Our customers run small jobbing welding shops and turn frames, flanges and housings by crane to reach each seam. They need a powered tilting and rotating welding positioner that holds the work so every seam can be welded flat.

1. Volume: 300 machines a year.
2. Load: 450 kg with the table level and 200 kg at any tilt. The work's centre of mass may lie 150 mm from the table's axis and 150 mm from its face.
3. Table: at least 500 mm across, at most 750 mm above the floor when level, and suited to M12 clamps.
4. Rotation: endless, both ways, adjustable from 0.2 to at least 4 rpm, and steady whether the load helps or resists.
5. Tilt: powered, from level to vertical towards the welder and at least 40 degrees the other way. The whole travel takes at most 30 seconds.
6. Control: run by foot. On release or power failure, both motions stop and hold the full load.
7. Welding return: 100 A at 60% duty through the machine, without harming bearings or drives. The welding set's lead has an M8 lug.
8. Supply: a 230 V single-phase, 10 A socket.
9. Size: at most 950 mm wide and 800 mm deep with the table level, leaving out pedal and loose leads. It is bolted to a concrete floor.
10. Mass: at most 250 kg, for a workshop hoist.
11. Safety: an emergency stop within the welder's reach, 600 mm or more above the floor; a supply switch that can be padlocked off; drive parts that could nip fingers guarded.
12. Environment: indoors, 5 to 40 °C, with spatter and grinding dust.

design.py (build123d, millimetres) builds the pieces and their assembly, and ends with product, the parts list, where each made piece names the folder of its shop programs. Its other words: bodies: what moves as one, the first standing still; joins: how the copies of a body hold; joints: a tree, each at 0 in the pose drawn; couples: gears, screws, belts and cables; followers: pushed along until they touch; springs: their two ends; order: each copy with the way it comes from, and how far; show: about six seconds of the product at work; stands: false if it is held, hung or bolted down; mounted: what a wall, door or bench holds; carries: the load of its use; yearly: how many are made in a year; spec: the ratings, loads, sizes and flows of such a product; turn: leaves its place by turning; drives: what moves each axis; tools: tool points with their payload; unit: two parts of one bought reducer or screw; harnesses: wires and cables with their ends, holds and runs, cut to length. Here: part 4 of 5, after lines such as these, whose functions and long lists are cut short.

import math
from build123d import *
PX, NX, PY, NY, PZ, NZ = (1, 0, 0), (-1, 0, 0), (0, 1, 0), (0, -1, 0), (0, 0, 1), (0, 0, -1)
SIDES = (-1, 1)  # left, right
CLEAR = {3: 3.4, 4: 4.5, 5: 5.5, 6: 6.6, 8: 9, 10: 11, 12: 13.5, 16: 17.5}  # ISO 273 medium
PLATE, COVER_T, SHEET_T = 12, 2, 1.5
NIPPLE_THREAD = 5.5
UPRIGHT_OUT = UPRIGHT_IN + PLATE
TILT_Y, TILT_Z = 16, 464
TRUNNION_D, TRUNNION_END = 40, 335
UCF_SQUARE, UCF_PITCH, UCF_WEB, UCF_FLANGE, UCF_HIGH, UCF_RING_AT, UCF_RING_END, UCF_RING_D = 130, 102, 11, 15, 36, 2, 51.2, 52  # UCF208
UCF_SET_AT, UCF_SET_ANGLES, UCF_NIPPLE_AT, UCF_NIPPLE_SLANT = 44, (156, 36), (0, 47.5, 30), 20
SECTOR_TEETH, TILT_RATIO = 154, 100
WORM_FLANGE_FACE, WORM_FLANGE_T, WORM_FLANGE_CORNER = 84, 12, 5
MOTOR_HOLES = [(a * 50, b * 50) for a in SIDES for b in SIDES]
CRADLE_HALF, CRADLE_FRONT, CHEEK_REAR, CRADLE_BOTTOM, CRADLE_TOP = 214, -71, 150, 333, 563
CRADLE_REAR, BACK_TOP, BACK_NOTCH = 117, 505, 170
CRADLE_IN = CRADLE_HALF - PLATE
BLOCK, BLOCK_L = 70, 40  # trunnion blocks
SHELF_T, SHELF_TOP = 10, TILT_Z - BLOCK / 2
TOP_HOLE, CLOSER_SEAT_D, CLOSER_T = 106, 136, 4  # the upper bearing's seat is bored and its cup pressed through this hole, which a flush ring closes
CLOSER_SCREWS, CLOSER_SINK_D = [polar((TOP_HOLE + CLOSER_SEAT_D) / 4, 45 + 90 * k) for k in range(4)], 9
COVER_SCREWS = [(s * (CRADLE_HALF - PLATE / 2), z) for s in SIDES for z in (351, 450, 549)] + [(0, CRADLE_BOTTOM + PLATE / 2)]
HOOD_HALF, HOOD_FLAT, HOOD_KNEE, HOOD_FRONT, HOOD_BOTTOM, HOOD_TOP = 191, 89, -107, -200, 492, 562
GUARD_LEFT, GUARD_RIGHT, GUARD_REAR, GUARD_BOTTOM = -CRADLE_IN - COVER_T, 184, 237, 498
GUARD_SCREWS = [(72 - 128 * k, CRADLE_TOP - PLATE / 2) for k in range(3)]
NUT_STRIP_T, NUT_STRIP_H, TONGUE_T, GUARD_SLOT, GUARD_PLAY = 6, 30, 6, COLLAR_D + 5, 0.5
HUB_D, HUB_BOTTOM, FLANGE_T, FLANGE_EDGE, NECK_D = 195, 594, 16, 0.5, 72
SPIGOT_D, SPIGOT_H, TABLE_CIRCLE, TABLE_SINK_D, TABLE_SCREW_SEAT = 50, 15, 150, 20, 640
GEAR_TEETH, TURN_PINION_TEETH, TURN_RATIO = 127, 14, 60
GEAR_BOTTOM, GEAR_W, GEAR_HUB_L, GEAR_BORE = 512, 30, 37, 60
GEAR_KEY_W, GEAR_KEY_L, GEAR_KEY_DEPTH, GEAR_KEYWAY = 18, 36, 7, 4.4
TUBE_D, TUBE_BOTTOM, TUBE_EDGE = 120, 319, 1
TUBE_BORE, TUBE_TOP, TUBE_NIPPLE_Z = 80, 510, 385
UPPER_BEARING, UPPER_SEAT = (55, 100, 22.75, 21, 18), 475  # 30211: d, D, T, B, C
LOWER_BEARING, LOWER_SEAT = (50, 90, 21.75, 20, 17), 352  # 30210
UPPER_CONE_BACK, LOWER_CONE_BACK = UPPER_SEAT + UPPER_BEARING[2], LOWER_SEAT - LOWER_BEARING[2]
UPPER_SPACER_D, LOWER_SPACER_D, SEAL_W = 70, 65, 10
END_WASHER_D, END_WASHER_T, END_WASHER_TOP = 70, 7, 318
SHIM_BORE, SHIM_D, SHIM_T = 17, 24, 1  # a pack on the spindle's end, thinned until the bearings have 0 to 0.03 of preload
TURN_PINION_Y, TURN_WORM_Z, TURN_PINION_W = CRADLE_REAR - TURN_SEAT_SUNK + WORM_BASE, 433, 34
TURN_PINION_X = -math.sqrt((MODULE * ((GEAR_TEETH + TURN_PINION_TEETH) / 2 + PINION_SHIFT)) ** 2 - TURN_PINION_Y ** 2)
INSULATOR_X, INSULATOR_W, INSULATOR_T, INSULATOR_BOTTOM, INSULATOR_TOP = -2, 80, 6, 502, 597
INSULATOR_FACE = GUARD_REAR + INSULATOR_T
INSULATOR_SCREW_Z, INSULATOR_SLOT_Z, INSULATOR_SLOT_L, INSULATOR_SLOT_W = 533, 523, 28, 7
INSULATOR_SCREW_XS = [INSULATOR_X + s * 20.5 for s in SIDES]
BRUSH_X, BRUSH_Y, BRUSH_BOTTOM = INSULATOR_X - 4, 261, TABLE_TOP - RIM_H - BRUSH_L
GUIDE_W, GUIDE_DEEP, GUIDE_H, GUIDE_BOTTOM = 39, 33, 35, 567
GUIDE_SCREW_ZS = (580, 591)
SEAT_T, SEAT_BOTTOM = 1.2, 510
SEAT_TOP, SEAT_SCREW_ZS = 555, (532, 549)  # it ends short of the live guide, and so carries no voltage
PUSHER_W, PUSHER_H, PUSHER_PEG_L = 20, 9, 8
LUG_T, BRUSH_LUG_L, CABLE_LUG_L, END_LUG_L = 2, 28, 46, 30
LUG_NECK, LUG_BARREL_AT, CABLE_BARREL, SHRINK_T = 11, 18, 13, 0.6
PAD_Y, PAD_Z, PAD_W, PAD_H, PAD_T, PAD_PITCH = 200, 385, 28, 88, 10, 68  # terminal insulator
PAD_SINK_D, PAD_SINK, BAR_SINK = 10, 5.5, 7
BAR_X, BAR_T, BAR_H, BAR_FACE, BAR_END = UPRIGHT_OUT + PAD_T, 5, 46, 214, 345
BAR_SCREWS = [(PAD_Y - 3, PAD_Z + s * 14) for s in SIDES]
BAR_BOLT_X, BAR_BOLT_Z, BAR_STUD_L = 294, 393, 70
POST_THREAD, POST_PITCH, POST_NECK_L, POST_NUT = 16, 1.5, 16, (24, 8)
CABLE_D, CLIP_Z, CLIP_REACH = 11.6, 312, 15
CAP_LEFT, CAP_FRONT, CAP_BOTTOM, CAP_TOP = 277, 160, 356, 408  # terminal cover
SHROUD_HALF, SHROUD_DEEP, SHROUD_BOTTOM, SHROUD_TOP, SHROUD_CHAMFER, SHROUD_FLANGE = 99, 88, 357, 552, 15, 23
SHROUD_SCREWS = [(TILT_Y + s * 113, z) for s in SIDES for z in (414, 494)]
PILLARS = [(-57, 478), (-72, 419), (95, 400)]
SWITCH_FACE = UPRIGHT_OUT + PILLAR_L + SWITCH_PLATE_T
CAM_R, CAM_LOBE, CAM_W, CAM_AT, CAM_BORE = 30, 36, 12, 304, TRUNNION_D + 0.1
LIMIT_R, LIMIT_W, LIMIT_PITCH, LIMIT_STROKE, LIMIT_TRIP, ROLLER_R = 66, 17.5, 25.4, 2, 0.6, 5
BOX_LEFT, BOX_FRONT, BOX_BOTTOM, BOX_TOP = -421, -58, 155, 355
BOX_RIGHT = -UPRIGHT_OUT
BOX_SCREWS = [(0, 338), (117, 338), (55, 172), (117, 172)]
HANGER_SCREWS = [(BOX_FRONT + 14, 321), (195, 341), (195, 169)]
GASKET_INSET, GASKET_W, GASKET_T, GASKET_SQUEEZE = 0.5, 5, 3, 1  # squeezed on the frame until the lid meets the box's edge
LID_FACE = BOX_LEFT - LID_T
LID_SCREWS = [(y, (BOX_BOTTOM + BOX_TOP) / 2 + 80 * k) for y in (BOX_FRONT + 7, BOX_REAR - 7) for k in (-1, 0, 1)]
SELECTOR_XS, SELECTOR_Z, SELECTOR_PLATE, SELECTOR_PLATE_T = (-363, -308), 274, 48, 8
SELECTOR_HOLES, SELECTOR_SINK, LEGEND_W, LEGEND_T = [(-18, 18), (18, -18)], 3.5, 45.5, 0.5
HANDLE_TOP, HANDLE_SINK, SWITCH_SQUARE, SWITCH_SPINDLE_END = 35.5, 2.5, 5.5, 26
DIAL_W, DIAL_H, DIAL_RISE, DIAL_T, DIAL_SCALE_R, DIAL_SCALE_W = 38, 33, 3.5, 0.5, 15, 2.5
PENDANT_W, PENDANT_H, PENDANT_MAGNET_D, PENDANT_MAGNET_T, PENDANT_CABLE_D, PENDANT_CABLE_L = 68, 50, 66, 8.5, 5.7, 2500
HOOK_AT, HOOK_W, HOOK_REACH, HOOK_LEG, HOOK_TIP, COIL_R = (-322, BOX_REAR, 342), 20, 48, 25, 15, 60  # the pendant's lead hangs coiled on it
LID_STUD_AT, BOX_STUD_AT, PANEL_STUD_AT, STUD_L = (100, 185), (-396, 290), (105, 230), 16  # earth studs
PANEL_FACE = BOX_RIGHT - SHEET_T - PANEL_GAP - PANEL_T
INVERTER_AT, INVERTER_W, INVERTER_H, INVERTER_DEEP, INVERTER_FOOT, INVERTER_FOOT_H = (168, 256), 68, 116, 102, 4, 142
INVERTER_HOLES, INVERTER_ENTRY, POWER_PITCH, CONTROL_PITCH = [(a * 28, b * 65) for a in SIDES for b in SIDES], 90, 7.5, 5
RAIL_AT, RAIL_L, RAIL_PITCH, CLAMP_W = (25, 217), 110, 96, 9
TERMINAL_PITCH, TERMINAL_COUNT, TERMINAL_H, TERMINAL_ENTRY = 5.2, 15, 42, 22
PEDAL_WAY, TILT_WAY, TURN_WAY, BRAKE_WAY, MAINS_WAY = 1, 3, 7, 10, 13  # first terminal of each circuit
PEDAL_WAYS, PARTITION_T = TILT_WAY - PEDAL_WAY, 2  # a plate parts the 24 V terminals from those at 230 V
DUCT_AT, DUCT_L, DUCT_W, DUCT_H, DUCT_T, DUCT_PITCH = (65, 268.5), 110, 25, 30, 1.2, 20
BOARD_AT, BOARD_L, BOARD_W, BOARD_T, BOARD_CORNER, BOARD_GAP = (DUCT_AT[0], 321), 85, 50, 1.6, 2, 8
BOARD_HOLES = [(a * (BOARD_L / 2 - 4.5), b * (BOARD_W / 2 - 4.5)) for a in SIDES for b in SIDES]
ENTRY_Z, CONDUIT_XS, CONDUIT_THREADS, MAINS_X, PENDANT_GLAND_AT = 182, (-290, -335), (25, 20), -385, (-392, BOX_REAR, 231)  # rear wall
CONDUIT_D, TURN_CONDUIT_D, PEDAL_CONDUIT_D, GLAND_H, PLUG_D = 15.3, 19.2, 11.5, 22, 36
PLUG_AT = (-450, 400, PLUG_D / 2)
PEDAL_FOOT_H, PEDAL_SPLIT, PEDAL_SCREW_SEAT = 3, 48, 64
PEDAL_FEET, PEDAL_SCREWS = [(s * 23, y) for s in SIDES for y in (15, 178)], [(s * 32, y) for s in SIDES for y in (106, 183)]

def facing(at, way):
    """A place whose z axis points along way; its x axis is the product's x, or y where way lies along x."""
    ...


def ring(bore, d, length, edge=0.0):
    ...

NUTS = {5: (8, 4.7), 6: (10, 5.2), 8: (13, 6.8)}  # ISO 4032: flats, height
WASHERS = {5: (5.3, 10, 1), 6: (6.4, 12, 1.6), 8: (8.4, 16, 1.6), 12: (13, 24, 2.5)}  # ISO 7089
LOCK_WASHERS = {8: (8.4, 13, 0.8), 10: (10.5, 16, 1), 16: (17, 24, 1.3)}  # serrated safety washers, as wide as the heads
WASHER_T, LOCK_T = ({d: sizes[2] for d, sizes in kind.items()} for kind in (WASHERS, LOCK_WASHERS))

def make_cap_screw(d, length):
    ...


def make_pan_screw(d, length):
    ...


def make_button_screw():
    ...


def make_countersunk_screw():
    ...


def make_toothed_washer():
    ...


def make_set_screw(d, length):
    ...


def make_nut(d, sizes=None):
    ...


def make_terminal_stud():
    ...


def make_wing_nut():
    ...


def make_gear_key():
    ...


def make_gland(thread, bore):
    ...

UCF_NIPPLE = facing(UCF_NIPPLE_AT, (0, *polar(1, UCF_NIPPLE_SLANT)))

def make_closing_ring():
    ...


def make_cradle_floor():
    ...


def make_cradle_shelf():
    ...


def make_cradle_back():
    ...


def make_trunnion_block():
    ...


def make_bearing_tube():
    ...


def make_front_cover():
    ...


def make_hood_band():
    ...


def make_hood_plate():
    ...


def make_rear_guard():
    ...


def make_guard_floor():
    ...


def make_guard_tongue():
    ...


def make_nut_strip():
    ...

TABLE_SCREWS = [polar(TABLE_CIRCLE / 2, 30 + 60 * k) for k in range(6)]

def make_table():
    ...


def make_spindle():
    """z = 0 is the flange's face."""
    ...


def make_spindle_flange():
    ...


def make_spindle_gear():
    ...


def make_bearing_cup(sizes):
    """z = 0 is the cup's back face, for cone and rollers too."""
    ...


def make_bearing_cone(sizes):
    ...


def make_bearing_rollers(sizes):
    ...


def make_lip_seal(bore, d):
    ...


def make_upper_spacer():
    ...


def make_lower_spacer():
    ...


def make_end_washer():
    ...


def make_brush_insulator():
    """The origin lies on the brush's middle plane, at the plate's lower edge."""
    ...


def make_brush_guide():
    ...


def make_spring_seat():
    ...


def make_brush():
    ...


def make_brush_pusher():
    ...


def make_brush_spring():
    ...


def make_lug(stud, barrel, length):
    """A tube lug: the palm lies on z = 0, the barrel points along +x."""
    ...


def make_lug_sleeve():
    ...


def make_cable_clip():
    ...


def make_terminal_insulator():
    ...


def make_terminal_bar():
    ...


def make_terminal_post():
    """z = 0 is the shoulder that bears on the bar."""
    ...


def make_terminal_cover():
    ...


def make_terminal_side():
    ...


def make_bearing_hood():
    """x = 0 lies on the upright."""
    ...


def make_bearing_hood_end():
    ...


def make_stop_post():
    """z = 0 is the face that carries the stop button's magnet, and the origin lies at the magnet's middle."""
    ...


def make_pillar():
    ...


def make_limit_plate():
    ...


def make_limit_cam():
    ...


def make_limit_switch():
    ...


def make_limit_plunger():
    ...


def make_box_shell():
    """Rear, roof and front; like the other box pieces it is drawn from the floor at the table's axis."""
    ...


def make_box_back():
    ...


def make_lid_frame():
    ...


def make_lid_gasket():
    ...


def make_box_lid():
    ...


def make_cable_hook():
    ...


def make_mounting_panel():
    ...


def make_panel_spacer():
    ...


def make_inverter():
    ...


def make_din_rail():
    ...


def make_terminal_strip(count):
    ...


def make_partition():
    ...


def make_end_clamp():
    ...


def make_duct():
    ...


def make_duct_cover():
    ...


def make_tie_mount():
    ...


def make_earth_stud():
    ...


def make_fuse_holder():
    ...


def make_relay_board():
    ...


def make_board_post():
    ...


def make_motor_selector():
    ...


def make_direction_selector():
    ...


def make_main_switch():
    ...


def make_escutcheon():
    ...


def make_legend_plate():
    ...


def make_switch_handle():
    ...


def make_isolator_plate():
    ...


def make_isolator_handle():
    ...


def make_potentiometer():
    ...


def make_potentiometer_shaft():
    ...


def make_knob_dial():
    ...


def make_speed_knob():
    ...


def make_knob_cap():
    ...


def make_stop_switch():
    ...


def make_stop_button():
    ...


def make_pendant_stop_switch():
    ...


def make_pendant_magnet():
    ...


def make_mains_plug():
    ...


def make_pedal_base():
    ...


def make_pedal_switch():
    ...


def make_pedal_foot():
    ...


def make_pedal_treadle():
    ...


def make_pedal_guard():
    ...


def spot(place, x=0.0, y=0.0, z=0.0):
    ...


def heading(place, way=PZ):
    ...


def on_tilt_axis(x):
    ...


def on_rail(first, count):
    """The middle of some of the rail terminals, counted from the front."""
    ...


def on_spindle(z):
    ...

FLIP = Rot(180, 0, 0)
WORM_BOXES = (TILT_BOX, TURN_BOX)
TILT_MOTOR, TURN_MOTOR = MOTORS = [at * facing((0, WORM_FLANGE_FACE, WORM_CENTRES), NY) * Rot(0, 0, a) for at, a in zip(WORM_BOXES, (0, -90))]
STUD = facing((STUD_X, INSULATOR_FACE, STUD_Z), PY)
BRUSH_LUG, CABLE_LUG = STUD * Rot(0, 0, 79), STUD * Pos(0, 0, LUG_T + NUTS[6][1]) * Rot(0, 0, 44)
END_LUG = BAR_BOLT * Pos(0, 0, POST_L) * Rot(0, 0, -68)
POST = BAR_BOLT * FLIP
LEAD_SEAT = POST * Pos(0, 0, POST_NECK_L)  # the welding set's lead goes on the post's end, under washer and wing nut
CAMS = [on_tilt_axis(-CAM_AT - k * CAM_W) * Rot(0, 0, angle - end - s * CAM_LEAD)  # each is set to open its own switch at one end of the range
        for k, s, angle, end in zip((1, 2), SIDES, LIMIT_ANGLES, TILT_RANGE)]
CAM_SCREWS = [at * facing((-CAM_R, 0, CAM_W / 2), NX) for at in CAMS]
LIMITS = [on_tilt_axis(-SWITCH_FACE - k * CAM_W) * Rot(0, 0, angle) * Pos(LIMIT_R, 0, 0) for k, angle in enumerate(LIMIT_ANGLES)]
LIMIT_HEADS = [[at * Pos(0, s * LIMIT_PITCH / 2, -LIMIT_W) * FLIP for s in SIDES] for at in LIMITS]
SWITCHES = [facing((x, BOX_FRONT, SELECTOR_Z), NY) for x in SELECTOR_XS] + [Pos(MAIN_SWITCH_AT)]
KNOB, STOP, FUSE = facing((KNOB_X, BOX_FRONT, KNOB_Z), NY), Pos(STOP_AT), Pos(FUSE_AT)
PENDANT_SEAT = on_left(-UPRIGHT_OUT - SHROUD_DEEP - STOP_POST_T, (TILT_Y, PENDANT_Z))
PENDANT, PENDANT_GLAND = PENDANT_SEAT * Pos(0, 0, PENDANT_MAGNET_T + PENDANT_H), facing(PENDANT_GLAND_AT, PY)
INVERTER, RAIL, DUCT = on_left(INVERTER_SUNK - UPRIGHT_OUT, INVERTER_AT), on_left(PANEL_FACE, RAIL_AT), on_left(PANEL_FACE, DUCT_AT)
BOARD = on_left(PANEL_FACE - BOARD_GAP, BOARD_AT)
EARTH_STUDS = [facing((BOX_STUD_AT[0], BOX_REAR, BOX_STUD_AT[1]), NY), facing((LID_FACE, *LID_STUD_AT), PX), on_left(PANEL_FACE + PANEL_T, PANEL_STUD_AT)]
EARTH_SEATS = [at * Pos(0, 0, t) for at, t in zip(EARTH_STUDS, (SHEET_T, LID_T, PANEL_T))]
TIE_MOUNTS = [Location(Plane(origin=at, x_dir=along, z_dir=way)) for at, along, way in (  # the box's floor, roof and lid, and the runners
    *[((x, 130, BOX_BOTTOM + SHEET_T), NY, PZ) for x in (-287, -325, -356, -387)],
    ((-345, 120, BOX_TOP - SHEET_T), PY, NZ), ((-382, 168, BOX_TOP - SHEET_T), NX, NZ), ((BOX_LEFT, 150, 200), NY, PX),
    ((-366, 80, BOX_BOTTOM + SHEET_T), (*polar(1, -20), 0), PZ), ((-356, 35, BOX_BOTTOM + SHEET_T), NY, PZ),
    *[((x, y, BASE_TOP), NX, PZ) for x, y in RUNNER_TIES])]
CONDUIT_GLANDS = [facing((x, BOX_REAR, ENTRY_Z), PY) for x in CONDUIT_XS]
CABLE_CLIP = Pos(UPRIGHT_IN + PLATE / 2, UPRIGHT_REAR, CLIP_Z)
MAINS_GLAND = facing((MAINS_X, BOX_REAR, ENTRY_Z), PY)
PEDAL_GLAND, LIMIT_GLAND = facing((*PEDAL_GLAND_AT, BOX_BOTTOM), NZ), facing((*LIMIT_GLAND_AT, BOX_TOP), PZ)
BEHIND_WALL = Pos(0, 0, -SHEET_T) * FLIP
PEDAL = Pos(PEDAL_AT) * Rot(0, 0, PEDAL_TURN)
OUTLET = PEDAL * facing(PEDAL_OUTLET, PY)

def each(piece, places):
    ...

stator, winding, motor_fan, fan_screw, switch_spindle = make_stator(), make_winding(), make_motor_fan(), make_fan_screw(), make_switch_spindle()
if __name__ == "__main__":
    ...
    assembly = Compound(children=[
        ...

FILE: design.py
        Pos(0, 0, CRADLE_TOP - CLOSER_T) * make_closing_ring(),  # Closing ring-1
        *each(make_countersunk_screw(), [Pos(x, y, CRADLE_TOP) for x, y in CLOSER_SCREWS]),  # Closing screw
        Pos(0, 0, CRADLE_BOTTOM) * make_cradle_floor(),  # Cradle floor-1
        Pos(0, 0, SHELF_TOP - SHELF_T) * make_cradle_shelf(),  # Cradle shelf-1
        Pos(0, CRADLE_REAR, TURN_WORM_Z) * make_cradle_back(),  # Cradle back-1
        *each(make_trunnion_block(), [Pos(s * (CRADLE_IN - BLOCK_L / 2), TILT_Y, TILT_Z) for s in SIDES]),  # Trunnion block
        Pos(0, 0, TUBE_BOTTOM) * make_bearing_tube(),  # Bearing tube-1
        Pos(0, CRADLE_FRONT, CRADLE_BOTTOM) * make_front_cover(),  # Front cover-1
        Pos(0, 0, HOOD_BOTTOM) * make_hood_band(),  # Hood band-1
        *each(make_hood_plate(), [Pos(0, 0, z) for z in (HOOD_BOTTOM, HOOD_TOP - COVER_T)]),  # Hood plate
        *each(make_pan_screw(5, 10), [facing((x, CRADLE_FRONT - COVER_T, z), NY) for x, z in COVER_SCREWS]),  # Cover screw
        Pos(TURN_PINION_X, CRADLE_REAR, GUARD_BOTTOM + COVER_T - TONGUE_T) * make_guard_tongue(),  # Guard tongue-1
        Pos(0, 0, GUARD_BOTTOM) * make_rear_guard(),  # Rear guard-1
        Pos(0, 0, GUARD_BOTTOM) * make_guard_floor(),  # Guard floor-1
        Pos(INSULATOR_X, GUARD_REAR - COVER_T, INSULATOR_SCREW_Z) * make_nut_strip(),  # Nut strip-1
        *each(make_pan_screw(5, 10), [facing((x, GUARD_REAR, z), PY) for x, z in GUARD_SCREWS]),  # Guard screw

        on_spindle(HUB_BOTTOM) * make_table(),  # Table-1
        *each(make_cap_screw(12, 60), [on_spindle(TABLE_SCREW_SEAT) * Pos(x, y, 0) for x, y in TABLE_SCREWS]),  # Table screw
        on_spindle(HUB_BOTTOM) * make_spindle(),  # Spindle-1
        on_spindle(HUB_BOTTOM) * make_spindle_flange(),  # Spindle flange-1
        on_spindle(GEAR_BOTTOM) * make_spindle_gear(),  # Spindle gear-1
        on_spindle(GEAR_BOTTOM) * Pos(GEAR_BORE / 2 - GEAR_KEY_DEPTH, 0, 0) * make_gear_key(),  # Gear key-1
        Pos(0, 0, UPPER_SEAT) * make_bearing_cup(UPPER_BEARING),  # Upper cup-1
        Pos(0, 0, UPPER_SEAT) * make_bearing_cone(UPPER_BEARING),  # Upper cone-1
        Pos(0, 0, UPPER_SEAT) * make_bearing_rollers(UPPER_BEARING),  # Upper rollers-1
        Pos(0, 0, LOWER_SEAT) * FLIP * make_bearing_cup(LOWER_BEARING),  # Lower cup-1
        Pos(0, 0, LOWER_SEAT) * FLIP * make_bearing_cone(LOWER_BEARING),  # Lower cone-1
        Pos(0, 0, LOWER_SEAT) * FLIP * make_bearing_rollers(LOWER_BEARING),  # Lower rollers-1
        Pos(0, 0, TUBE_TOP - SEAL_W) * make_lip_seal(UPPER_SPACER_D, UPPER_BEARING[1]),  # Upper seal-1
        Pos(0, 0, TUBE_BOTTOM) * make_lip_seal(LOWER_SPACER_D, LOWER_BEARING[1]),  # Lower seal-1
        Pos(0, 0, UPPER_CONE_BACK) * make_upper_spacer(),  # Upper spacer-1
        Pos(0, 0, END_WASHER_TOP) * make_lower_spacer(),  # Lower spacer-1
        Pos(0, 0, END_WASHER_TOP) * ring(SHIM_BORE, SHIM_D, SHIM_T),  # Preload shim-1
        Pos(0, 0, END_WASHER_TOP) * FLIP * make_end_washer(),  # End washer-1
        Pos(0, 0, END_WASHER_TOP - END_WASHER_T) * FLIP * ring(*LOCK_WASHERS[16]),  # End lock washer-1
        Pos(0, 0, END_WASHER_TOP - END_WASHER_T - LOCK_T[16]) * FLIP * make_cap_screw(16, 40),  # End screw-1

        Pos(BRUSH_X, INSULATOR_FACE, INSULATOR_BOTTOM) * make_brush_insulator(),  # Brush insulator-1
        *each(ring(*WASHERS[6]), [facing((x, INSULATOR_FACE, INSULATOR_SCREW_Z), PY) for x in INSULATOR_SCREW_XS]),  # Insulator washer
        *each(make_button_screw(), [facing((x, INSULATOR_FACE + WASHER_T[6], INSULATOR_SCREW_Z), PY) for x in INSULATOR_SCREW_XS]),  # Insulator screw
        Pos(BRUSH_X, BRUSH_Y, GUIDE_BOTTOM) * make_brush_guide(),  # Brush guide-1
        *each(ring(*WASHERS[5]), [facing((INSULATOR_X, GUARD_REAR, z), NY) for z in GUIDE_SCREW_ZS]),  # Guide washer
        *each(make_cap_screw(5, 12), [facing((INSULATOR_X, GUARD_REAR - WASHER_T[5], z), NY) for z in GUIDE_SCREW_ZS]),  # Guide screw
        Pos(BRUSH_X, BRUSH_Y, SEAT_BOTTOM) * make_spring_seat(),  # Spring seat-1
        *each(make_pan_screw(4, 6), [facing((BRUSH_X, INSULATOR_FACE + SEAT_T, z), PY) for z in SEAT_SCREW_ZS]),  # Seat screw
        Pos(BRUSH_X, BRUSH_Y, BRUSH_BOTTOM) * make_brush(),  # Brush-1
        Pos(BRUSH_X, BRUSH_Y, BRUSH_BOTTOM - PUSHER_H) * make_brush_pusher(),  # Brush pusher-1
        Pos(BRUSH_X, BRUSH_Y, SEAT_BOTTOM + SEAT_T) * make_brush_spring(),  # Brush spring-1
        STUD * Pos(0, 0, -INSULATOR_T) * FLIP * make_cap_screw(6, 25),  # Lug screw-1
        BRUSH_LUG * make_lug(6, 12, BRUSH_LUG_L),  # Brush lug-1
        CABLE_LUG * make_lug(6, CABLE_BARREL, CABLE_LUG_L),  # Cable lug-1
        CABLE_LUG * make_lug_sleeve(),  # Lug sleeve-1
        CABLE_LUG * Pos(0, 0, LUG_T) * ring(6.4, 18, WASHER_T[6]),  # Lug washer-1
        STUD * Pos(0, 0, LUG_T) * make_nut(6),  # Contact nut-1
        CABLE_LUG * Pos(0, 0, LUG_T + WASHER_T[6]) * make_nut(6),  # Lug nut-1
        facing((UPRIGHT_OUT, PAD_Y, PAD_Z), PX) * make_terminal_insulator(),  # Terminal insulator-1
        *each(make_cap_screw(5, 16), [facing((BAR_X - PAD_SINK, PAD_Y, PAD_Z + s * PAD_PITCH / 2), PX) for s in SIDES]),  # Pad screw
        Pos(BAR_X, PAD_Y, PAD_Z) * make_terminal_bar(),  # Terminal bar-1
        *each(make_cap_screw(5, 8), [facing((UPRIGHT_OUT + BAR_SINK, y, z), NX) for y, z in BAR_SCREWS]),  # Bar screw
        Pos(CAP_LEFT, CAP_FRONT, CAP_BOTTOM) * make_terminal_cover(),  # Terminal cover-1
        *each(make_terminal_side(), [Pos(x, CAP_FRONT, CAP_BOTTOM) for x in (CAP_LEFT, BAR_END - SHEET_T)]),  # Terminal side
        CABLE_CLIP * make_cable_clip(),  # Cable clip-1
        CABLE_CLIP * facing((0, SHEET_T, -CLIP_REACH), PY) * make_pan_screw(5, 10),  # Clip screw-1
        END_LUG * make_lug(8, CABLE_BARREL, END_LUG_L),  # End lug-1
        POST * make_terminal_post(),  # Terminal post-1
        POST * Pos(0, 0, BAR_T) * make_nut(POST_THREAD, POST_NUT),  # Post nut-1
        END_LUG * Pos(0, 0, 2 * LUG_T + NUTS[8][1]) * make_terminal_stud(),  # Terminal stud-1
        END_LUG * Pos(0, 0, LUG_T) * make_nut(8),  # Terminal nut-1
        LEAD_SEAT * ring(*WASHERS[8]),  # Terminal washer-1
        LEAD_SEAT * Pos(0, 0, WASHER_T[8]) * make_wing_nut(),  # Wing nut-1

        Pos(-UPRIGHT_OUT, TILT_Y, SHROUD_BOTTOM) * make_bearing_hood(),  # Bearing hood-1
        Pos(-UPRIGHT_OUT - SHROUD_DEEP, TILT_Y, SHROUD_BOTTOM) * make_bearing_hood_end(),  # Bearing hood end-1
        PENDANT_SEAT * make_stop_post(),  # Stop post-1
        *each(make_pan_screw(5, 8), [facing((-UPRIGHT_OUT - SHEET_T, y, z), NX) for y, z in SHROUD_SCREWS]),  # Hood screw
        *each(make_pillar(), [facing((-UPRIGHT_OUT, y, z), NX) for y, z in PILLARS]),  # Pillar
        on_tilt_axis(-SWITCH_FACE) * make_limit_plate(),  # Limit plate-1
        *each(make_cap_screw(5, 55), [facing((-SWITCH_FACE, y, z), NX) for y, z in PILLARS]),  # Pillar screw
        *each(make_limit_cam(), CAMS),  # Limit cam
        *each(make_set_screw(6, 10), CAM_SCREWS),  # Cam screw
        *each(ring(CLEAR[4], 8, CAM_W), [LIMITS[1] * Pos(0, s * LIMIT_PITCH / 2, 0) for s in SIDES]),  # Limit spacer
        *each(make_limit_switch(), LIMITS),  # Limit switch
        *each(make_limit_plunger(), LIMITS),  # Limit plunger
        *each(make_pan_screw(4, 22), LIMIT_HEADS[0]),  # Limit screw
        *each(make_pan_screw(4, 35), LIMIT_HEADS[1]),  # Long limit screw

        make_box_shell(),  # Box shell-1
        make_box_back(),  # Box back-1
        Pos(HOOK_AT) * make_cable_hook(),  # Cable hook-1
        Pos(BOX_LEFT + GASKET_T - GASKET_SQUEEZE, 0, 0) * make_lid_frame(),  # Lid frame-1
        Pos(BOX_LEFT, 0, 0) * make_lid_gasket(),  # Lid gasket-1
        Pos(LID_FACE, 0, 0) * make_box_lid(),  # Box lid-1
        *each(make_pan_screw(4, 10), [facing((LID_FACE, y, z), NX) for y, z in LID_SCREWS]),  # Lid screw
        *each(make_cap_screw(6, 12), [facing((BOX_RIGHT - SHEET_T, y, z), NX) for y, z in HANGER_SCREWS]),  # Hanger screw
        *each(make_panel_spacer(), [facing((BOX_RIGHT - SHEET_T, y, z), NX) for y, z in BOX_SCREWS]),  # Panel spacer
        Pos(PANEL_FACE, 0, 0) * make_mounting_panel(),  # Mounting panel-1
        *each(make_cap_screw(6, 20), [facing((PANEL_FACE, y, z), NX) for y, z in BOX_SCREWS]),  # Box screw
        INVERTER * make_inverter(),  # Inverter-1
        *each(make_pan_screw(4, 10), [INVERTER * Pos(u, v, INVERTER_FOOT) for u, v in INVERTER_HOLES]),  # Inverter screw
        RAIL * make_din_rail(),  # DIN rail-1
        *each(make_pan_screw(4, 6), [RAIL * Pos(s * RAIL_PITCH / 2, 0, 1) for s in SIDES]),  # Rail screw
        on_rail(TILT_WAY, TERMINAL_COUNT - PEDAL_WAYS) * make_terminal_strip(TERMINAL_COUNT - PEDAL_WAYS),  # Terminal strip-1
        on_rail(TILT_WAY, 0) * Pos(PARTITION_T / 2, 0, 0) * make_partition(),  # Partition-1
        on_rail(PEDAL_WAY, PEDAL_WAYS) * make_terminal_strip(PEDAL_WAYS),  # Pedal terminals-1
        *each(make_end_clamp(), [on_rail(way, 0) * Pos(s * CLAMP_W / 2, 0, 0) for s, way in zip(SIDES, (TERMINAL_COUNT + 1, 1))]),  # End clamp
        DUCT * make_duct(),  # Duct-1
        *each(make_pan_screw(4, 6), [DUCT * Pos(s * 2 * DUCT_PITCH, 0, DUCT_T) for s in SIDES]),  # Duct screw
        DUCT * make_duct_cover(),  # Duct cover-1
        *each(make_tie_mount(), TIE_MOUNTS),  # Tie mount
        *each(make_board_post(), [BOARD * Pos(u, v, -BOARD_GAP) for u, v in BOARD_HOLES]),  # Board post
        BOARD * make_relay_board(),  # Relay board-1
        *each(make_pan_screw(3, 6), [BOARD * Pos(u, v, BOARD_T) for u, v in BOARD_HOLES]),  # Board screw
        *each(make_earth_stud(), EARTH_STUDS),  # Earth stud
        *each(make_toothed_washer(), EARTH_SEATS),  # Earth washer
        *each(make_nut(5), [at * Pos(0, 0, WASHER_T[5]) for at in EARTH_SEATS]),  # Earth nut
        SWITCHES[0] * make_motor_selector(),  # Motor selector-1
        SWITCHES[0] * switch_spindle,  # Motor selector spindle-1
        SWITCHES[1] * make_direction_selector(),  # Direction selector-1
        SWITCHES[1] * switch_spindle,  # Direction selector spindle-1
        SWITCHES[2] * make_main_switch(),  # Main switch-1
        SWITCHES[2] * switch_spindle,  # Main switch spindle-1
        *each(make_escutcheon(), SWITCHES[:2]),  # Escutcheon
        SWITCHES[2] * make_isolator_plate(),  # Isolator plate-1

        *each(make_pan_screw(3, 12), [at * Pos(u, v, SELECTOR_PLATE_T - SELECTOR_SINK) for at in SWITCHES for u, v in SELECTOR_HOLES]),  # Switch screw
        *each(make_legend_plate(), [at * Pos(0, 0, SELECTOR_PLATE_T - LEGEND_T) for at in SWITCHES[:2]]),  # Legend plate
        *each(make_switch_handle(), SWITCHES[:2]),  # Switch handle
        SWITCHES[2] * make_isolator_handle(),  # Isolator handle-1
        *each(make_pan_screw(3, 12), [at * Pos(0, 0, HANDLE_TOP - HANDLE_SINK) for at in SWITCHES]),  # Handle screw
        KNOB * make_potentiometer(),  # Potentiometer-1
        KNOB * make_potentiometer_shaft(),  # Potentiometer shaft-1
        KNOB * make_knob_dial(),  # Knob dial-1
        KNOB * Pos(0, 0, DIAL_T) * make_nut(8, (11, 2.5)),  # Potentiometer nut-1
        KNOB * make_speed_knob(),  # Speed knob-1
        KNOB * make_knob_cap(),  # Knob cap-1
        STOP * make_stop_switch(),  # Stop switch-1
        STOP * make_stop_button(),  # Stop button-1
        STOP * BEHIND_WALL * make_nut(22, (27, 6)),  # Stop nut-1
        PENDANT_SEAT * make_pendant_magnet(),  # Pendant magnet-1
        PENDANT * make_pendant_stop_switch(),  # Pendant stop switch-1
        PENDANT * make_stop_button(),  # Pendant stop button-1
        PENDANT_GLAND * make_gland(16, PENDANT_CABLE_D + 0.1),  # Pendant gland-1
        PENDANT_GLAND * BEHIND_WALL * make_nut(16, (20, 5)),  # Pendant gland nut-1
        FUSE * make_fuse_holder(),  # Fuse holder-1
        FUSE * BEHIND_WALL * make_nut(12, (14, 3)),  # Fuse nut-1
        CONDUIT_GLANDS[0] * make_gland(CONDUIT_THREADS[0], TURN_CONDUIT_D),  # Turn conduit gland-1
        CONDUIT_GLANDS[0] * BEHIND_WALL * make_nut(CONDUIT_THREADS[0], (30, 5)),  # Turn conduit gland nut-1
        CONDUIT_GLANDS[1] * make_gland(CONDUIT_THREADS[1], CONDUIT_D),  # Conduit gland-1
        CONDUIT_GLANDS[1] * BEHIND_WALL * make_nut(CONDUIT_THREADS[1], (24, 5)),  # Conduit gland nut-1
        MAINS_GLAND * make_gland(16, 6.4),  # Mains gland-1
        MAINS_GLAND * BEHIND_WALL * make_nut(16, (20, 5)),  # Mains gland nut-1
        PEDAL_GLAND * make_gland(16, PEDAL_CONDUIT_D),  # Pedal gland-1
        PEDAL_GLAND * BEHIND_WALL * make_nut(16, (20, 5)),  # Pedal gland nut-1
        LIMIT_GLAND * make_gland(12, 4.9),  # Limit gland-1
        LIMIT_GLAND * BEHIND_WALL * make_nut(12, (16, 5)),  # Limit gland nut-1
        Pos(PLUG_AT) * make_mains_plug(),  # Mains plug-1
        PEDAL * make_pedal_base(),  # Pedal base-1
        PEDAL * make_pedal_treadle(),  # Pedal treadle-1
        PEDAL * make_pedal_guard(),  # Pedal guard-1
        PEDAL * make_pedal_switch(),  # Pedal switch-1
        *each(make_pedal_foot(), [PEDAL * Pos(x, y, 0) for x, y in PEDAL_FEET]),  # Pedal foot
        *each(make_pan_screw(4, 25), [PEDAL * Pos(x, y, PEDAL_SCREW_SEAT) for x, y in PEDAL_SCREWS]),  # Pedal screw
        OUTLET * make_gland(16, PEDAL_CONDUIT_D),  # Pedal outlet-1
    ])


# ================================================================ product
GREY, ZINC, BLACK, BRIGHT, YELLOW = "#68707f paint", "zinc steel", "blackened steel", "steel", "#d2b13a plastic"
S235, S355, DC01, C45, BEARING_STEEL = "mild steel S235", "structural steel S355", "steel DC01", "steel C45", "bearing steel 100Cr6"


def made(material, finish, *names, **more):
    return {name: {"folder": name.lower().replace(" ", "_"), "material": material, "finish": finish, **more} for name in names}


def bought(what, finish, *names, **more):
    return {name: {"bought": what, "finish": finish, **more} for name in names}


def thread(d, pitch, start, end, male=False):
    return {"male": male, "d": d, "pitch": pitch, "from": list(start), "to": list(end)}


def copies(name, last, first=1):
    return [f"{name}-{k}" for k in range(first, last + 1)]


def firsts(*names):
    return [f"{name}-1" for name in names]


def put(what, way=None, travel=60, **more):
    step = {"put": [what] if isinstance(what, str) else what, **more}
    return {**step, "from": list(way), "travel": travel} if way else step


def group(name, *steps):
    return {"group": name, "steps": list(steps)}


def joined(how, first, *others):
    return [[first, other, how] for other in others]


def joint(name, kind, on, place, way=PZ, **more):
    return {"name": name, "type": kind, "on": on, "moves": name, "at": spot(place), "axis": heading(place, way), **more}


def drive_pieces(axis, ratio, engine, cover_grams):
    box = f"worm gearbox reducer size 050, {ratio}:1, 120 square input flange"
    return {**bought(box, "#d9dce0 paint", f"{axis} reducer", material="aluminium A380", grams=1300),
            **bought(box, "aluminium", f"{axis} reducer flange", material="aluminium 6061-T6"),
            **bought(box, "black rubber", f"{axis} reducer cap", f"{axis} reducer seal", f"{axis} input seal", material="rubber NBR", grams=15),
            **bought(box, "black paint", f"{axis} reducer plate", material="aluminium 5052-H32"),
            **bought(box, "#b9b388 paint", f"{axis} reducer plug", f"{axis} reducer screw", material=S235),
            **bought(box, BRIGHT, f"{axis} wheel bearing", material=BEARING_STEEL, grams=190),
            **bought(box, BRIGHT, f"{axis} input bearing", f"{axis} tail bearing", material=BEARING_STEEL, grams=95),
            **bought(box, BLACK, f"{axis} worm wheel", material="cast iron"), **bought(box, "bronze", f"{axis} worm rim", material="bronze CuSn12"),
            **bought(box, BRIGHT, f"{axis} worm", material="case-hardening steel 16MnCr5"),
            **bought(engine, "#95999a paint", f"{axis} motor", material="aluminium A380",
                     threads=[thread(8, 1.25, (x, y, 0), (x, y, -WORM_FLANGE_T)) for x, y in MOTOR_HOLES]),
            **bought(engine, BRIGHT, f"{axis} stator", material="electrical steel M800-65A"),
            **bought(engine, "copper", f"{axis} winding", material="copper winding", grams=950),
            **bought(engine, BRIGHT, f"{axis} rotor bearing", material=BEARING_STEEL, grams=45), **bought(engine, BRIGHT, f"{axis} motor shaft", material=C45),
            **bought(engine, "black plastic", f"{axis} fan", material="PA6"), **bought(engine, BLACK, f"{axis} fan screw", material=S235),
            **bought(engine, "#676b70 paint", f"{axis} fan cover", material=DC01, grams=cover_grams)}


def of_drive(axis, **counts):
    return [copy for name, count in counts.items() for copy in copies(f"{axis} {name.replace('_', ' ')}", count)]


def reducer_case(axis):
    return of_drive(axis, reducer=1, reducer_flange=1, reducer_cap=1, reducer_plate=1, reducer_plug=1, reducer_seal=2, reducer_screw=8,
                    wheel_bearing=2, input_seal=1, input_bearing=1, tail_bearing=1)


def motor_case(axis):
    return of_drive(axis, motor=1, stator=1, winding=1, rotor_bearing=2, fan_cover=1, fan_screw=2, brake=BRAKES[axis], encoder=BRAKES[axis])


def motor_rotor(axis):
    return of_drive(axis, motor_shaft=1, fan=1, brake_disc=BRAKES[axis])


def motor_steps(axis, k):
    """Bolts a motor to its worm box; washers and screws come in from the side."""
    at, side = MOTORS[k], Vector(heading(WORM_BOXES[k], PX))
    steps = [put(reducer_case(axis) + of_drive(axis, worm_wheel=1, worm_rim=1, worm=1)),
             put(motor_case(axis) + motor_rotor(axis), heading(at, NZ))]
    for n, (x, y) in enumerate(MOTOR_HOLES, 4 * k + 1):
        aside = list(side * side.dot(Vector(heading(at, (x, y, 0)))))
        steps += [put(f"Motor {name}-{n}", path=[heading(at, (0, 0, lift)), aside]) for name, lift in (("washer", 4), ("screw", 26.5))]
    return steps


def switch_pieces(name, what, grams):
    unit = f"rotary cam switch 20 A 440 V with detents, {what}"
    return {**bought(unit, "black plastic", name, material="PA6 V0", grams=grams,
                     threads=[thread(3, 0.5, (u, v, -SHEET_T), (u, v, -SHEET_T - 10)) for u, v in SELECTOR_HOLES]),
            **bought(unit, ZINC, f"{name} spindle", material=S235, grams=14, threads=[thread(3, 0.5, (0, 0, SWITCH_SPINDLE_END), (0, 0, SWITCH_SPINDLE_END - 9))])}


def switch_steps(k, way, path):
    name, (plate, *rest) = SWITCH_NAMES[k - 1], SWITCH_FRONTS[k - 1]
    return [put(firsts(name, f"{name} spindle"), path=path), put(plate, way), put(copies("Switch screw", 2 * k, 2 * k - 1), way),
            *[put(copy, way) for copy in (*rest, f"Handle screw-{k}")]]


def gland_pieces(name, what, d):
    return {**bought(f"{what} M{d}x1.5", "black plastic", name, material="PA6", grams=d // 2, threads=[thread(d, 1.5, (0, 0, 0), (0, 0, -8), True)]),
            **bought(f"gland lock nut M{d}x1.5", "black plastic", f"{name} nut", material="PA6", grams=2, threads=[thread(d, 1.5, (0, 0, 0), (0, 0, 5))])}


FLUTED_KNOB, AC_MOTOR = "fluted knob 28 for a 6 knurled shaft", "motor, 120 frame, 3-phase 230 V 1400 rpm"
BRAKE_MOTOR, BRAKES = f"turn {AC_MOTOR} 400 W, inverter duty to 100 Hz, with spring-set brake 3 N m, its rectifier, and encoder of 1024 pulses", {"Tilt": 0, "Turn": 1}
UCF, FOOT_SWITCH, TRUNKING = "flange bearing unit UCF208", "guarded foot switch 250 V 15 A with return spring", "slotted wiring duct 25x30"
POT, LIMIT, E_STOP = "potentiometer 10k 2 W", "limit switch with sprung roller plunger 250 V 15 A", "emergency stop button 22 mm, latching, 2 NC 250 V 10 A"
SLEEVED_LUG, PENDANT_STOP = "tinned tube lug 50 mm2 M6 with shrink sleeve", "emergency stop station IP65 on a rubber-coated magnet, latching, 2 NC 24 V 2 A"
PIECES = {
    **made(S235, GREY, "Foot", "Runner", "Base tie", "Upper tie", "Left upright", "Right upright", "Left cheek", "Right cheek", "Cradle top", "Cradle floor",
           "Cradle shelf", "Cradle back", "Trunnion block", "Tilt stop", "Guard tongue", "Nut strip", "Terminal bar", "Lid frame", "Closing ring", "Stop post"),
    **made(S355, GREY, "Bearing tube"), **made(S355, BLACK, "Spindle flange"),
    **made(DC01, GREY, "Front cover", "Hood band", "Hood plate", "Rear guard", "Guard floor", "Terminal cover", "Terminal side", "Bearing hood",
           "Bearing hood end", "Box shell", "Box back", "Box lid", "Cable hook"),
    **made(C45, BLACK, "Trunnion", "Turn pinion", "Shaft washer", "Spindle", "End washer"),
    **made(C45, BRIGHT, "Sector", "Upper spacer", "Lower spacer"),
    **made("case-hardening steel 16MnCr5", BLACK, "Tilt pinion"), **made(BEARING_STEEL, BLACK, "Pinion sleeve"),
    **made("ductile iron GJS-600", BRIGHT, "Spindle gear"),
    **made(S235, BLACK, "Reducer bracket"),
    **made(S235, ZINC, "Limit plate", "Limit cam"),
    **made("galvanised steel DX51D", ZINC, "Mounting panel"),
    **made(DC01, ZINC, "Spring seat"),
    **made("cast iron", BRIGHT, "Table"),
    **made("G10 laminate", YELLOW, "Brush insulator", "Terminal insulator"),
    **made("aluminium 6061-T6", "aluminium", "Brush guide"),
    **made("copper", "tin", "Terminal post"),
    **made("acetal (POM)", "white plastic", "Brush pusher"),
    **made("spring steel", ZINC, "Brush spring"),
    **made("FR4", "green plastic", "Relay board"),

    **drive_pieces("Tilt", TILT_RATIO, f"tilt {AC_MOTOR} 250 W", 250), **drive_pieces("Turn", TURN_RATIO, BRAKE_MOTOR, 500),
    **bought(BRAKE_MOTOR, ZINC, "Turn brake", material=S235, grams=800), **bought(BRAKE_MOTOR, "black plastic", "Turn brake disc", material="bakelite"),
    **bought(BRAKE_MOTOR, "aluminium", "Turn encoder", material="aluminium A380", grams=180),
    **bought(UCF, "#64868a paint", "Flange bearing", material="cast iron", grams=1280, threads=[thread(6, 1, UCF_NIPPLE_AT, spot(UCF_NIPPLE, z=-NIPPLE_THREAD - 1.5))]),
    **bought(UCF, BLACK, "Bearing shield", material=DC01), **bought(UCF, BLACK, "Bearing race", material=BEARING_STEEL),
    **bought(UCF, BRIGHT, "Bearing balls", material=BEARING_STEEL),
    **bought("grease nipple DIN 71412 A M6", ZINC, "Grease nipple", material=S235, grams=2, threads=[thread(6, 1, (0, 0, 0), (0, 0, -NIPPLE_THREAD), True)]),
    **bought(UCF, BRIGHT, "Bearing ring", material=BEARING_STEEL, grams=330,
             threads=[thread(8, 1.25, (*polar(UCF_RING_D / 2, a), UCF_SET_AT), (*polar(TRUNNION_D / 2, a), UCF_SET_AT)) for a in UCF_SET_ANGLES]),
    **bought("wrapped plain bearing bush ISO 3547 40x44x12, bronze lined with PTFE", "bronze", "Centring bush", material="bronze CuSn12"),
    **bought("drawn cup needle roller bearing HK3516-2RS, 35x42x16, sealed and greased", BLACK, "Pinion bearing", material=BEARING_STEEL, grams=32),
    **bought("pack of shim rings DIN 988 17x24, 0.1 to 0.5 thick", BRIGHT, "Preload shim", material="spring steel"),
    **bought("tapered roller bearing 30211", BRIGHT, "Upper cup", "Upper cone", "Upper rollers", material=BEARING_STEEL),
    **bought("tapered roller bearing 30210", BRIGHT, "Lower cup", "Lower cone", "Lower rollers", material=BEARING_STEEL),
    **bought("radial lip seal 70x100x10 NBR", "black rubber", "Upper seal", material="rubber NBR", grams=50),
    **bought("radial lip seal 65x90x10 NBR", "black rubber", "Lower seal", material="rubber NBR", grams=40),
    **bought("parallel key DIN 6885 A 8x7x70", BRIGHT, "Shaft key", material=C45, grams=30),
    **bought("parallel key DIN 6885 AB 18x11x36", BRIGHT, "Gear key", material=C45, grams=53),
    **bought("copper-graphite brush 25x32x60, 160 A, with four leads", "#8a7a74 paint", "Brush", material="copper", grams=260),  # sintered copper-graphite
    **bought("tinned tube lug 25 mm2 M6", ZINC, "Brush lug", material="copper", grams=12),
    **bought(SLEEVED_LUG, ZINC, "Cable lug", material="copper", grams=27), **bought(SLEEVED_LUG, "black rubber", "Lug sleeve", material="TPE"),
    **bought("tinned tube lug 50 mm2 M8", ZINC, "End lug", material="copper", grams=22),
    **bought("cable P-clip 12", "black plastic", "Cable clip", material="PA6"),
    **bought("spacer sleeve 10x5.5x45", ZINC, "Pillar", material=S235, grams=19),
    **bought("spacer sleeve 12x6.6x7", ZINC, "Panel spacer", material=S235), **bought("spacer sleeve 8x4.5x12", ZINC, "Limit spacer", material=S235),
    **bought(LIMIT, "black plastic", "Limit switch", material="bakelite", grams=45), **bought(LIMIT, BRIGHT, "Limit plunger", material="stainless steel 304", grams=10),
    **bought("cold-plate frequency inverter 230 V single-phase 400 W: vector control with encoder input, two motor sets, torque limit, brake relay, safe torque off, 24 V control supply",
             "#303234 plastic", "Inverter", material="PC-ABS V0", grams=800),
    **bought("DIN rail 35x7.5, 110 long", ZINC, "DIN rail", material=DC01, grams=38),
    **bought("rail terminal blocks 2.5 mm2, 13 ways of which 3 earth to the rail, 500 V 24 A", "grey plastic", "Terminal strip", material="PA6 V0", grams=120),
    **bought("rail terminal blocks 2.5 mm2, 2 ways", "grey plastic", "Pedal terminals", material="PA6 V0", grams=15),
    **bought("rail partition plate", "orange plastic", "Partition", material="PA6 V0"),
    **bought("rail end clamp", "grey plastic", "End clamp", material="PA6 V0", grams=9),
    **bought(f"{TRUNKING}, 110 long", "grey plastic", "Duct", material="PVC"), **bought(f"cover of {TRUNKING}", "grey plastic", "Duct cover", material="PVC"),
    **bought("self-adhesive closed-cell EPDM foam strip 5x3", "black rubber", "Lid gasket", material="foam"),
    **bought("self-adhesive cable tie mount 19x19", "white plastic", "Tie mount", material="PA6"),
    **bought("panel fuse holder 5x20 with time-lag fuse 250 V 6.3 A", "black plastic", "Fuse holder", material="PBT-GF30 V0", grams=8, threads=[thread(12, 1, (0, 0, 0), (0, 0, -10), True)]),
    **bought("panel nut M12x1", "black plastic", "Fuse nut", material="PA6", grams=1, threads=[thread(12, 1, (0, 0, 0), (0, 0, 3))]),
    **bought("hexagon standoff M3x8, male and female", "brass", "Board post", material="brass C360", grams=2,
             threads=[thread(3, 0.5, (0, 0, 0), (0, 0, -5), True), thread(3, 0.5, (0, 0, BOARD_GAP), (0, 0, BOARD_GAP - 6))]),
    **switch_pieces("Motor selector", "5-pole changeover 1-0-2", 175), **switch_pieces("Direction selector", "1-pole changeover 1-0-2", 75),
    **switch_pieces("Main switch", "2-pole isolator 0-1, spindle sealed to IP65", 75),
    **bought("cam switch escutcheon 48x48", "#26292e plastic", "Escutcheon", material="ABS", grams=12),
    **bought("self-adhesive legend plate for a 48x48 escutcheon", "aluminium", "Legend plate", material="aluminium 5052-H32"),
    **bought("cam switch handle", "#26292e plastic", "Switch handle", material="ABS", grams=10),
    **bought("isolator front plate 48x48 with padlock lug", "yellow plastic", "Isolator plate", material="PA6-GF30", grams=15),
    **bought("padlockable isolator handle", "red plastic", "Isolator handle", material="PA6-GF30", grams=12),
    **bought(POT, ZINC, "Potentiometer", material="zinc", grams=22, threads=[thread(8, 0.75, (0, 0, -SHEET_T), (0, 0, 6), True)]),
    **bought(POT, "brass", "Potentiometer shaft", material="brass C360", grams=6),
    **bought("panel nut M8x0.75", ZINC, "Potentiometer nut", material=S235, grams=1, threads=[thread(8, 0.75, (0, 0, 0), (0, 0, 2.5))]),
    **bought("potentiometer dial plate 38x33", "black paint", "Knob dial", material="aluminium 5052-H32"),
    **bought(FLUTED_KNOB, "black plastic", "Speed knob", material="ABS", grams=7), **bought(FLUTED_KNOB, "aluminium", "Knob cap", material="aluminium 5052-H32"),
    **bought(E_STOP, "yellow plastic", "Stop switch", material="PA6 V0", grams=30, threads=[thread(22, 1, (0, 0, 0), (0, 0, -14), True)]),
    **bought(E_STOP, "red plastic", "Stop button", material="PA6", grams=12),
    **bought(PENDANT_STOP, "yellow plastic", "Pendant stop switch", material="PC V0", grams=130), **bought(PENDANT_STOP, "red plastic", "Pendant stop button", material="PA6", grams=12),
    **bought(PENDANT_STOP, "black rubber", "Pendant magnet", material=S235, grams=105),
    **bought("panel nut M22x1", "black plastic", "Stop nut", material="PA6", grams=2, threads=[thread(22, 1, (0, 0, 0), (0, 0, 6))]),
    **gland_pieces("Turn conduit gland", "conduit gland", CONDUIT_THREADS[0]), **gland_pieces("Conduit gland", "conduit gland", CONDUIT_THREADS[1]),
    **gland_pieces("Mains gland", "cable gland", 16), **gland_pieces("Pendant gland", "cable gland", 16),
    **gland_pieces("Pedal gland", "conduit gland", 16), **gland_pieces("Limit gland", "cable gland", 12),
    **bought("moulded mains plug 250 V 10 A", "black plastic", "Mains plug", material="PVC"),
    **bought(FOOT_SWITCH, "#b4b6ba paint", "Pedal base", material="aluminium A380", grams=420),
    **bought(FOOT_SWITCH, "#cfd1d4 paint", "Pedal treadle", material="aluminium A380", grams=90),
    **bought(FOOT_SWITCH, "#ff9d24 paint", "Pedal guard", material="aluminium A380", grams=380),
    **bought(FOOT_SWITCH, "black plastic", "Pedal switch", material="bakelite"),
    **bought(FOOT_SWITCH, "black rubber", "Pedal foot", material="rubber NBR"), **bought(FOOT_SWITCH, ZINC, "Pedal screw", "Pedal outlet", material=S235),

    **bought("ISO4762 M16x40", BLACK, "End screw"), **bought("ISO4762 M12x60", BLACK, "Table screw"), **bought("ISO4762 M12x30", BLACK, "Bearing screw"),
    **bought("ISO4762 M10x45", BLACK, "Trunnion screw"), **bought("ISO4762 M10x25", BLACK, "Sector screw", "Shaft screw"),
    **bought("ISO4762 M8x30", BLACK, "Turn foot screw"), **bought("ISO4762 M8x25", BLACK, "Tilt foot screw"), **bought("ISO4762 M8x25", ZINC, "Motor screw"),
    **bought("ISO4762 M8x20", BLACK, "Bracket screw"), **bought("ISO4762 M6x25", BLACK, "Lug screw"), **bought("ISO4762 M6x20", ZINC, "Box screw"),
    **bought("ISO7380 M6x16", BLACK, "Insulator screw"), **bought("ISO4762 M5x55", ZINC, "Pillar screw"), **bought("ISO4762 M5x16", BLACK, "Pad screw"),
    **bought("ISO4762 M6x12", ZINC, "Hanger screw"), **bought("ISO4762 M5x12", BLACK, "Guide screw"), **bought("ISO4762 M5x8", BLACK, "Bar screw"),
    **bought("ISO7045 M5x10", BLACK, "Cover screw", "Guard screw", "Clip screw"), **bought("ISO7045 M5x8", ZINC, "Hood screw"),
    **bought("ISO7045 M4x22", ZINC, "Limit screw"), **bought("ISO7045 M4x35", ZINC, "Long limit screw"), **bought("ISO10642 M4x10", BLACK, "Closing screw"),
    **bought("ISO7045 M4x10", ZINC, "Lid screw", "Inverter screw"), **bought("ISO7045 M4x6", ZINC, "Seat screw", "Rail screw", "Duct screw"),
    **bought("ISO7045 M3x12", ZINC, "Switch screw", "Handle screw"), **bought("ISO7045 M3x6", ZINC, "Board screw"),
    **bought("hexagon floor anchor M8x60", ZINC, "Floor bolt", material=S235, hosted=True),
    **bought("ISO4026 M8x6", BLACK, "Ring screw"), **bought("ISO4026 M6x10", BLACK, "Cam screw"),
    **bought("ISO2338 10x30", BRIGHT, "Sector dowel"), **bought(f"ISO4035 M{POST_THREAD}x{POST_PITCH}", ZINC, "Post nut"),
    **bought("ISO4032 M8", BLACK, "Reducer nut"), **bought("ISO4032 M8", ZINC, "Terminal nut"), **bought("ISO4032 M6", BLACK, "Lug nut"),
    **bought("ISO4032 M6", "brass", "Contact nut", material="brass C360"),  # the welding current passes through it from lug to lug
    **bought(f"ROD M8x{BAR_STUD_L}", ZINC, "Terminal stud"), **bought("DIN315 M8", ZINC, "Wing nut"), **bought("ISO4032 M5", ZINC, "Earth nut"), **bought(f"STUD M5x{STUD_L}", ZINC, "Earth stud"),
    **bought("ISO7089 M12", BLACK, "Bearing washer"), **bought("ISO7089 M5", BLACK, "Guide washer"), **bought("ISO7089 M8", ZINC, "Motor washer", "Terminal washer"),
    **bought("ISO7089 M6", BLACK, "Insulator washer"), **bought("toothed lock washer DIN 6797 A 5.3", ZINC, "Earth washer", material="spring steel"),
    **bought("serrated safety washer 17x24x1.3", BLACK, "End lock washer", material="spring steel"),
    **bought("serrated safety washer 10.5x16x1", BLACK, "Shaft lock washer", material="spring steel"),
    **bought("serrated safety washer 8.4x13x0.8", BLACK, "Foot lock washer", material="spring steel"),
    **bought("large washer ISO 7093 M6", BLACK, "Lug washer", material=S235), **bought("large washer 8.4x20", BLACK, "Floor washer", material=S235),
}

SWITCH_NAMES, SWITCH_RANGES = ("Motor selector", "Direction selector", "Main switch"), ([-60, 60], [-60, 60], [-90, 0])
SWITCH_FRONTS = [*[(f"Escutcheon-{k}", f"Legend plate-{k}", f"Switch handle-{k}") for k in (1, 2)], firsts("Isolator plate", "Isolator handle")]
LIMIT_NAMES = ("back limit", "forward limit")
BODIES = {  # balls and rollers go with one of their rings, and the drives' bearings with their cases
    "frame": ["Runner-1"],
    "tilt": firsts("Left cheek", "Right cheek", "Cradle top", "Cradle floor", "Cradle shelf", "Cradle back", "Bearing tube", "Front cover", "Hood band", "Rear guard",
                   "Guard floor", "Guard tongue", "Nut strip", "Sector", "Upper cup", "Lower cup", "Upper seal", "Lower seal", "Brush insulator", "Brush guide",
                   "Spring seat", "Brush spring", "Lug screw", "Brush lug", "Cable lug", "Lug sleeve", "Lug washer", "Lug nut", "Contact nut", "Closing ring")
    + [copy for name, count in (("Trunnion block", 2), ("Trunnion", 2), ("Trunnion screw", 2), ("Bearing ring", 2), ("Ring screw", 4), ("Sector screw", 4),
                                ("Sector dowel", 2), ("Hood plate", 2), ("Cover screw", 7), ("Guard screw", 3), ("Turn foot screw", 4), ("Insulator washer", 2),
                                ("Insulator screw", 2), ("Seat screw", 2), ("Guide screw", 2), ("Guide washer", 2), ("Closing screw", 4), ("Limit cam", 2),
                                ("Cam screw", 2)) for copy in copies(name, count)]
    + reducer_case("Turn") + motor_case("Turn") + copies("Reducer nut", 8, 5) + copies("Motor washer", 8, 5) + copies("Motor screw", 8, 5)
    + copies("Foot lock washer", 8, 5) + copies("Tilt stop", 3, 2) + ["Grease nipple-3"],
    "turn": firsts("Table", "Spindle", "Spindle flange", "Spindle gear", "Gear key", "Upper cone", "Upper rollers", "Lower cone", "Lower rollers",
                   "Upper spacer", "Lower spacer", "Preload shim", "End washer", "End lock washer", "End screw") + copies("Table screw", 6),
    "tilt pinion": firsts("Tilt pinion", "Pinion sleeve", "Tilt worm wheel", "Tilt worm rim", "Shaft key", "Shaft washer", "Shaft lock washer", "Shaft screw"),
    "turn pinion": firsts("Turn pinion", "Turn worm wheel", "Turn worm rim") + ["Shaft key-2", "Shaft washer-2", "Shaft lock washer-2", "Shaft screw-2"],
    "tilt rotor": motor_rotor("Tilt") + ["Tilt worm-1"],
    "turn rotor": motor_rotor("Turn") + ["Turn worm-1"],
    "brush": firsts("Brush", "Brush pusher"),
    **{name.lower(): [f"{name} spindle-1", SWITCH_FRONTS[k - 1][-1], f"Handle screw-{k}"] for k, name in enumerate(SWITCH_NAMES, 1)},
    **{name: [f"Limit plunger-{k}"] for k, name in enumerate(LIMIT_NAMES, 1)},
    "speed knob": firsts("Potentiometer shaft", "Speed knob", "Knob cap"),
    "stop button": ["Stop button-1"],
    "pendant stop button": ["Pendant stop button-1"],
    "treadle": ["Pedal treadle-1"],
}

FLOOR_MOUNTS = copies("Tie mount", 4) + copies("Tie mount", 9, 8)
RAIL_TERMINALS = firsts("Terminal strip", "Partition", "Pedal terminals")
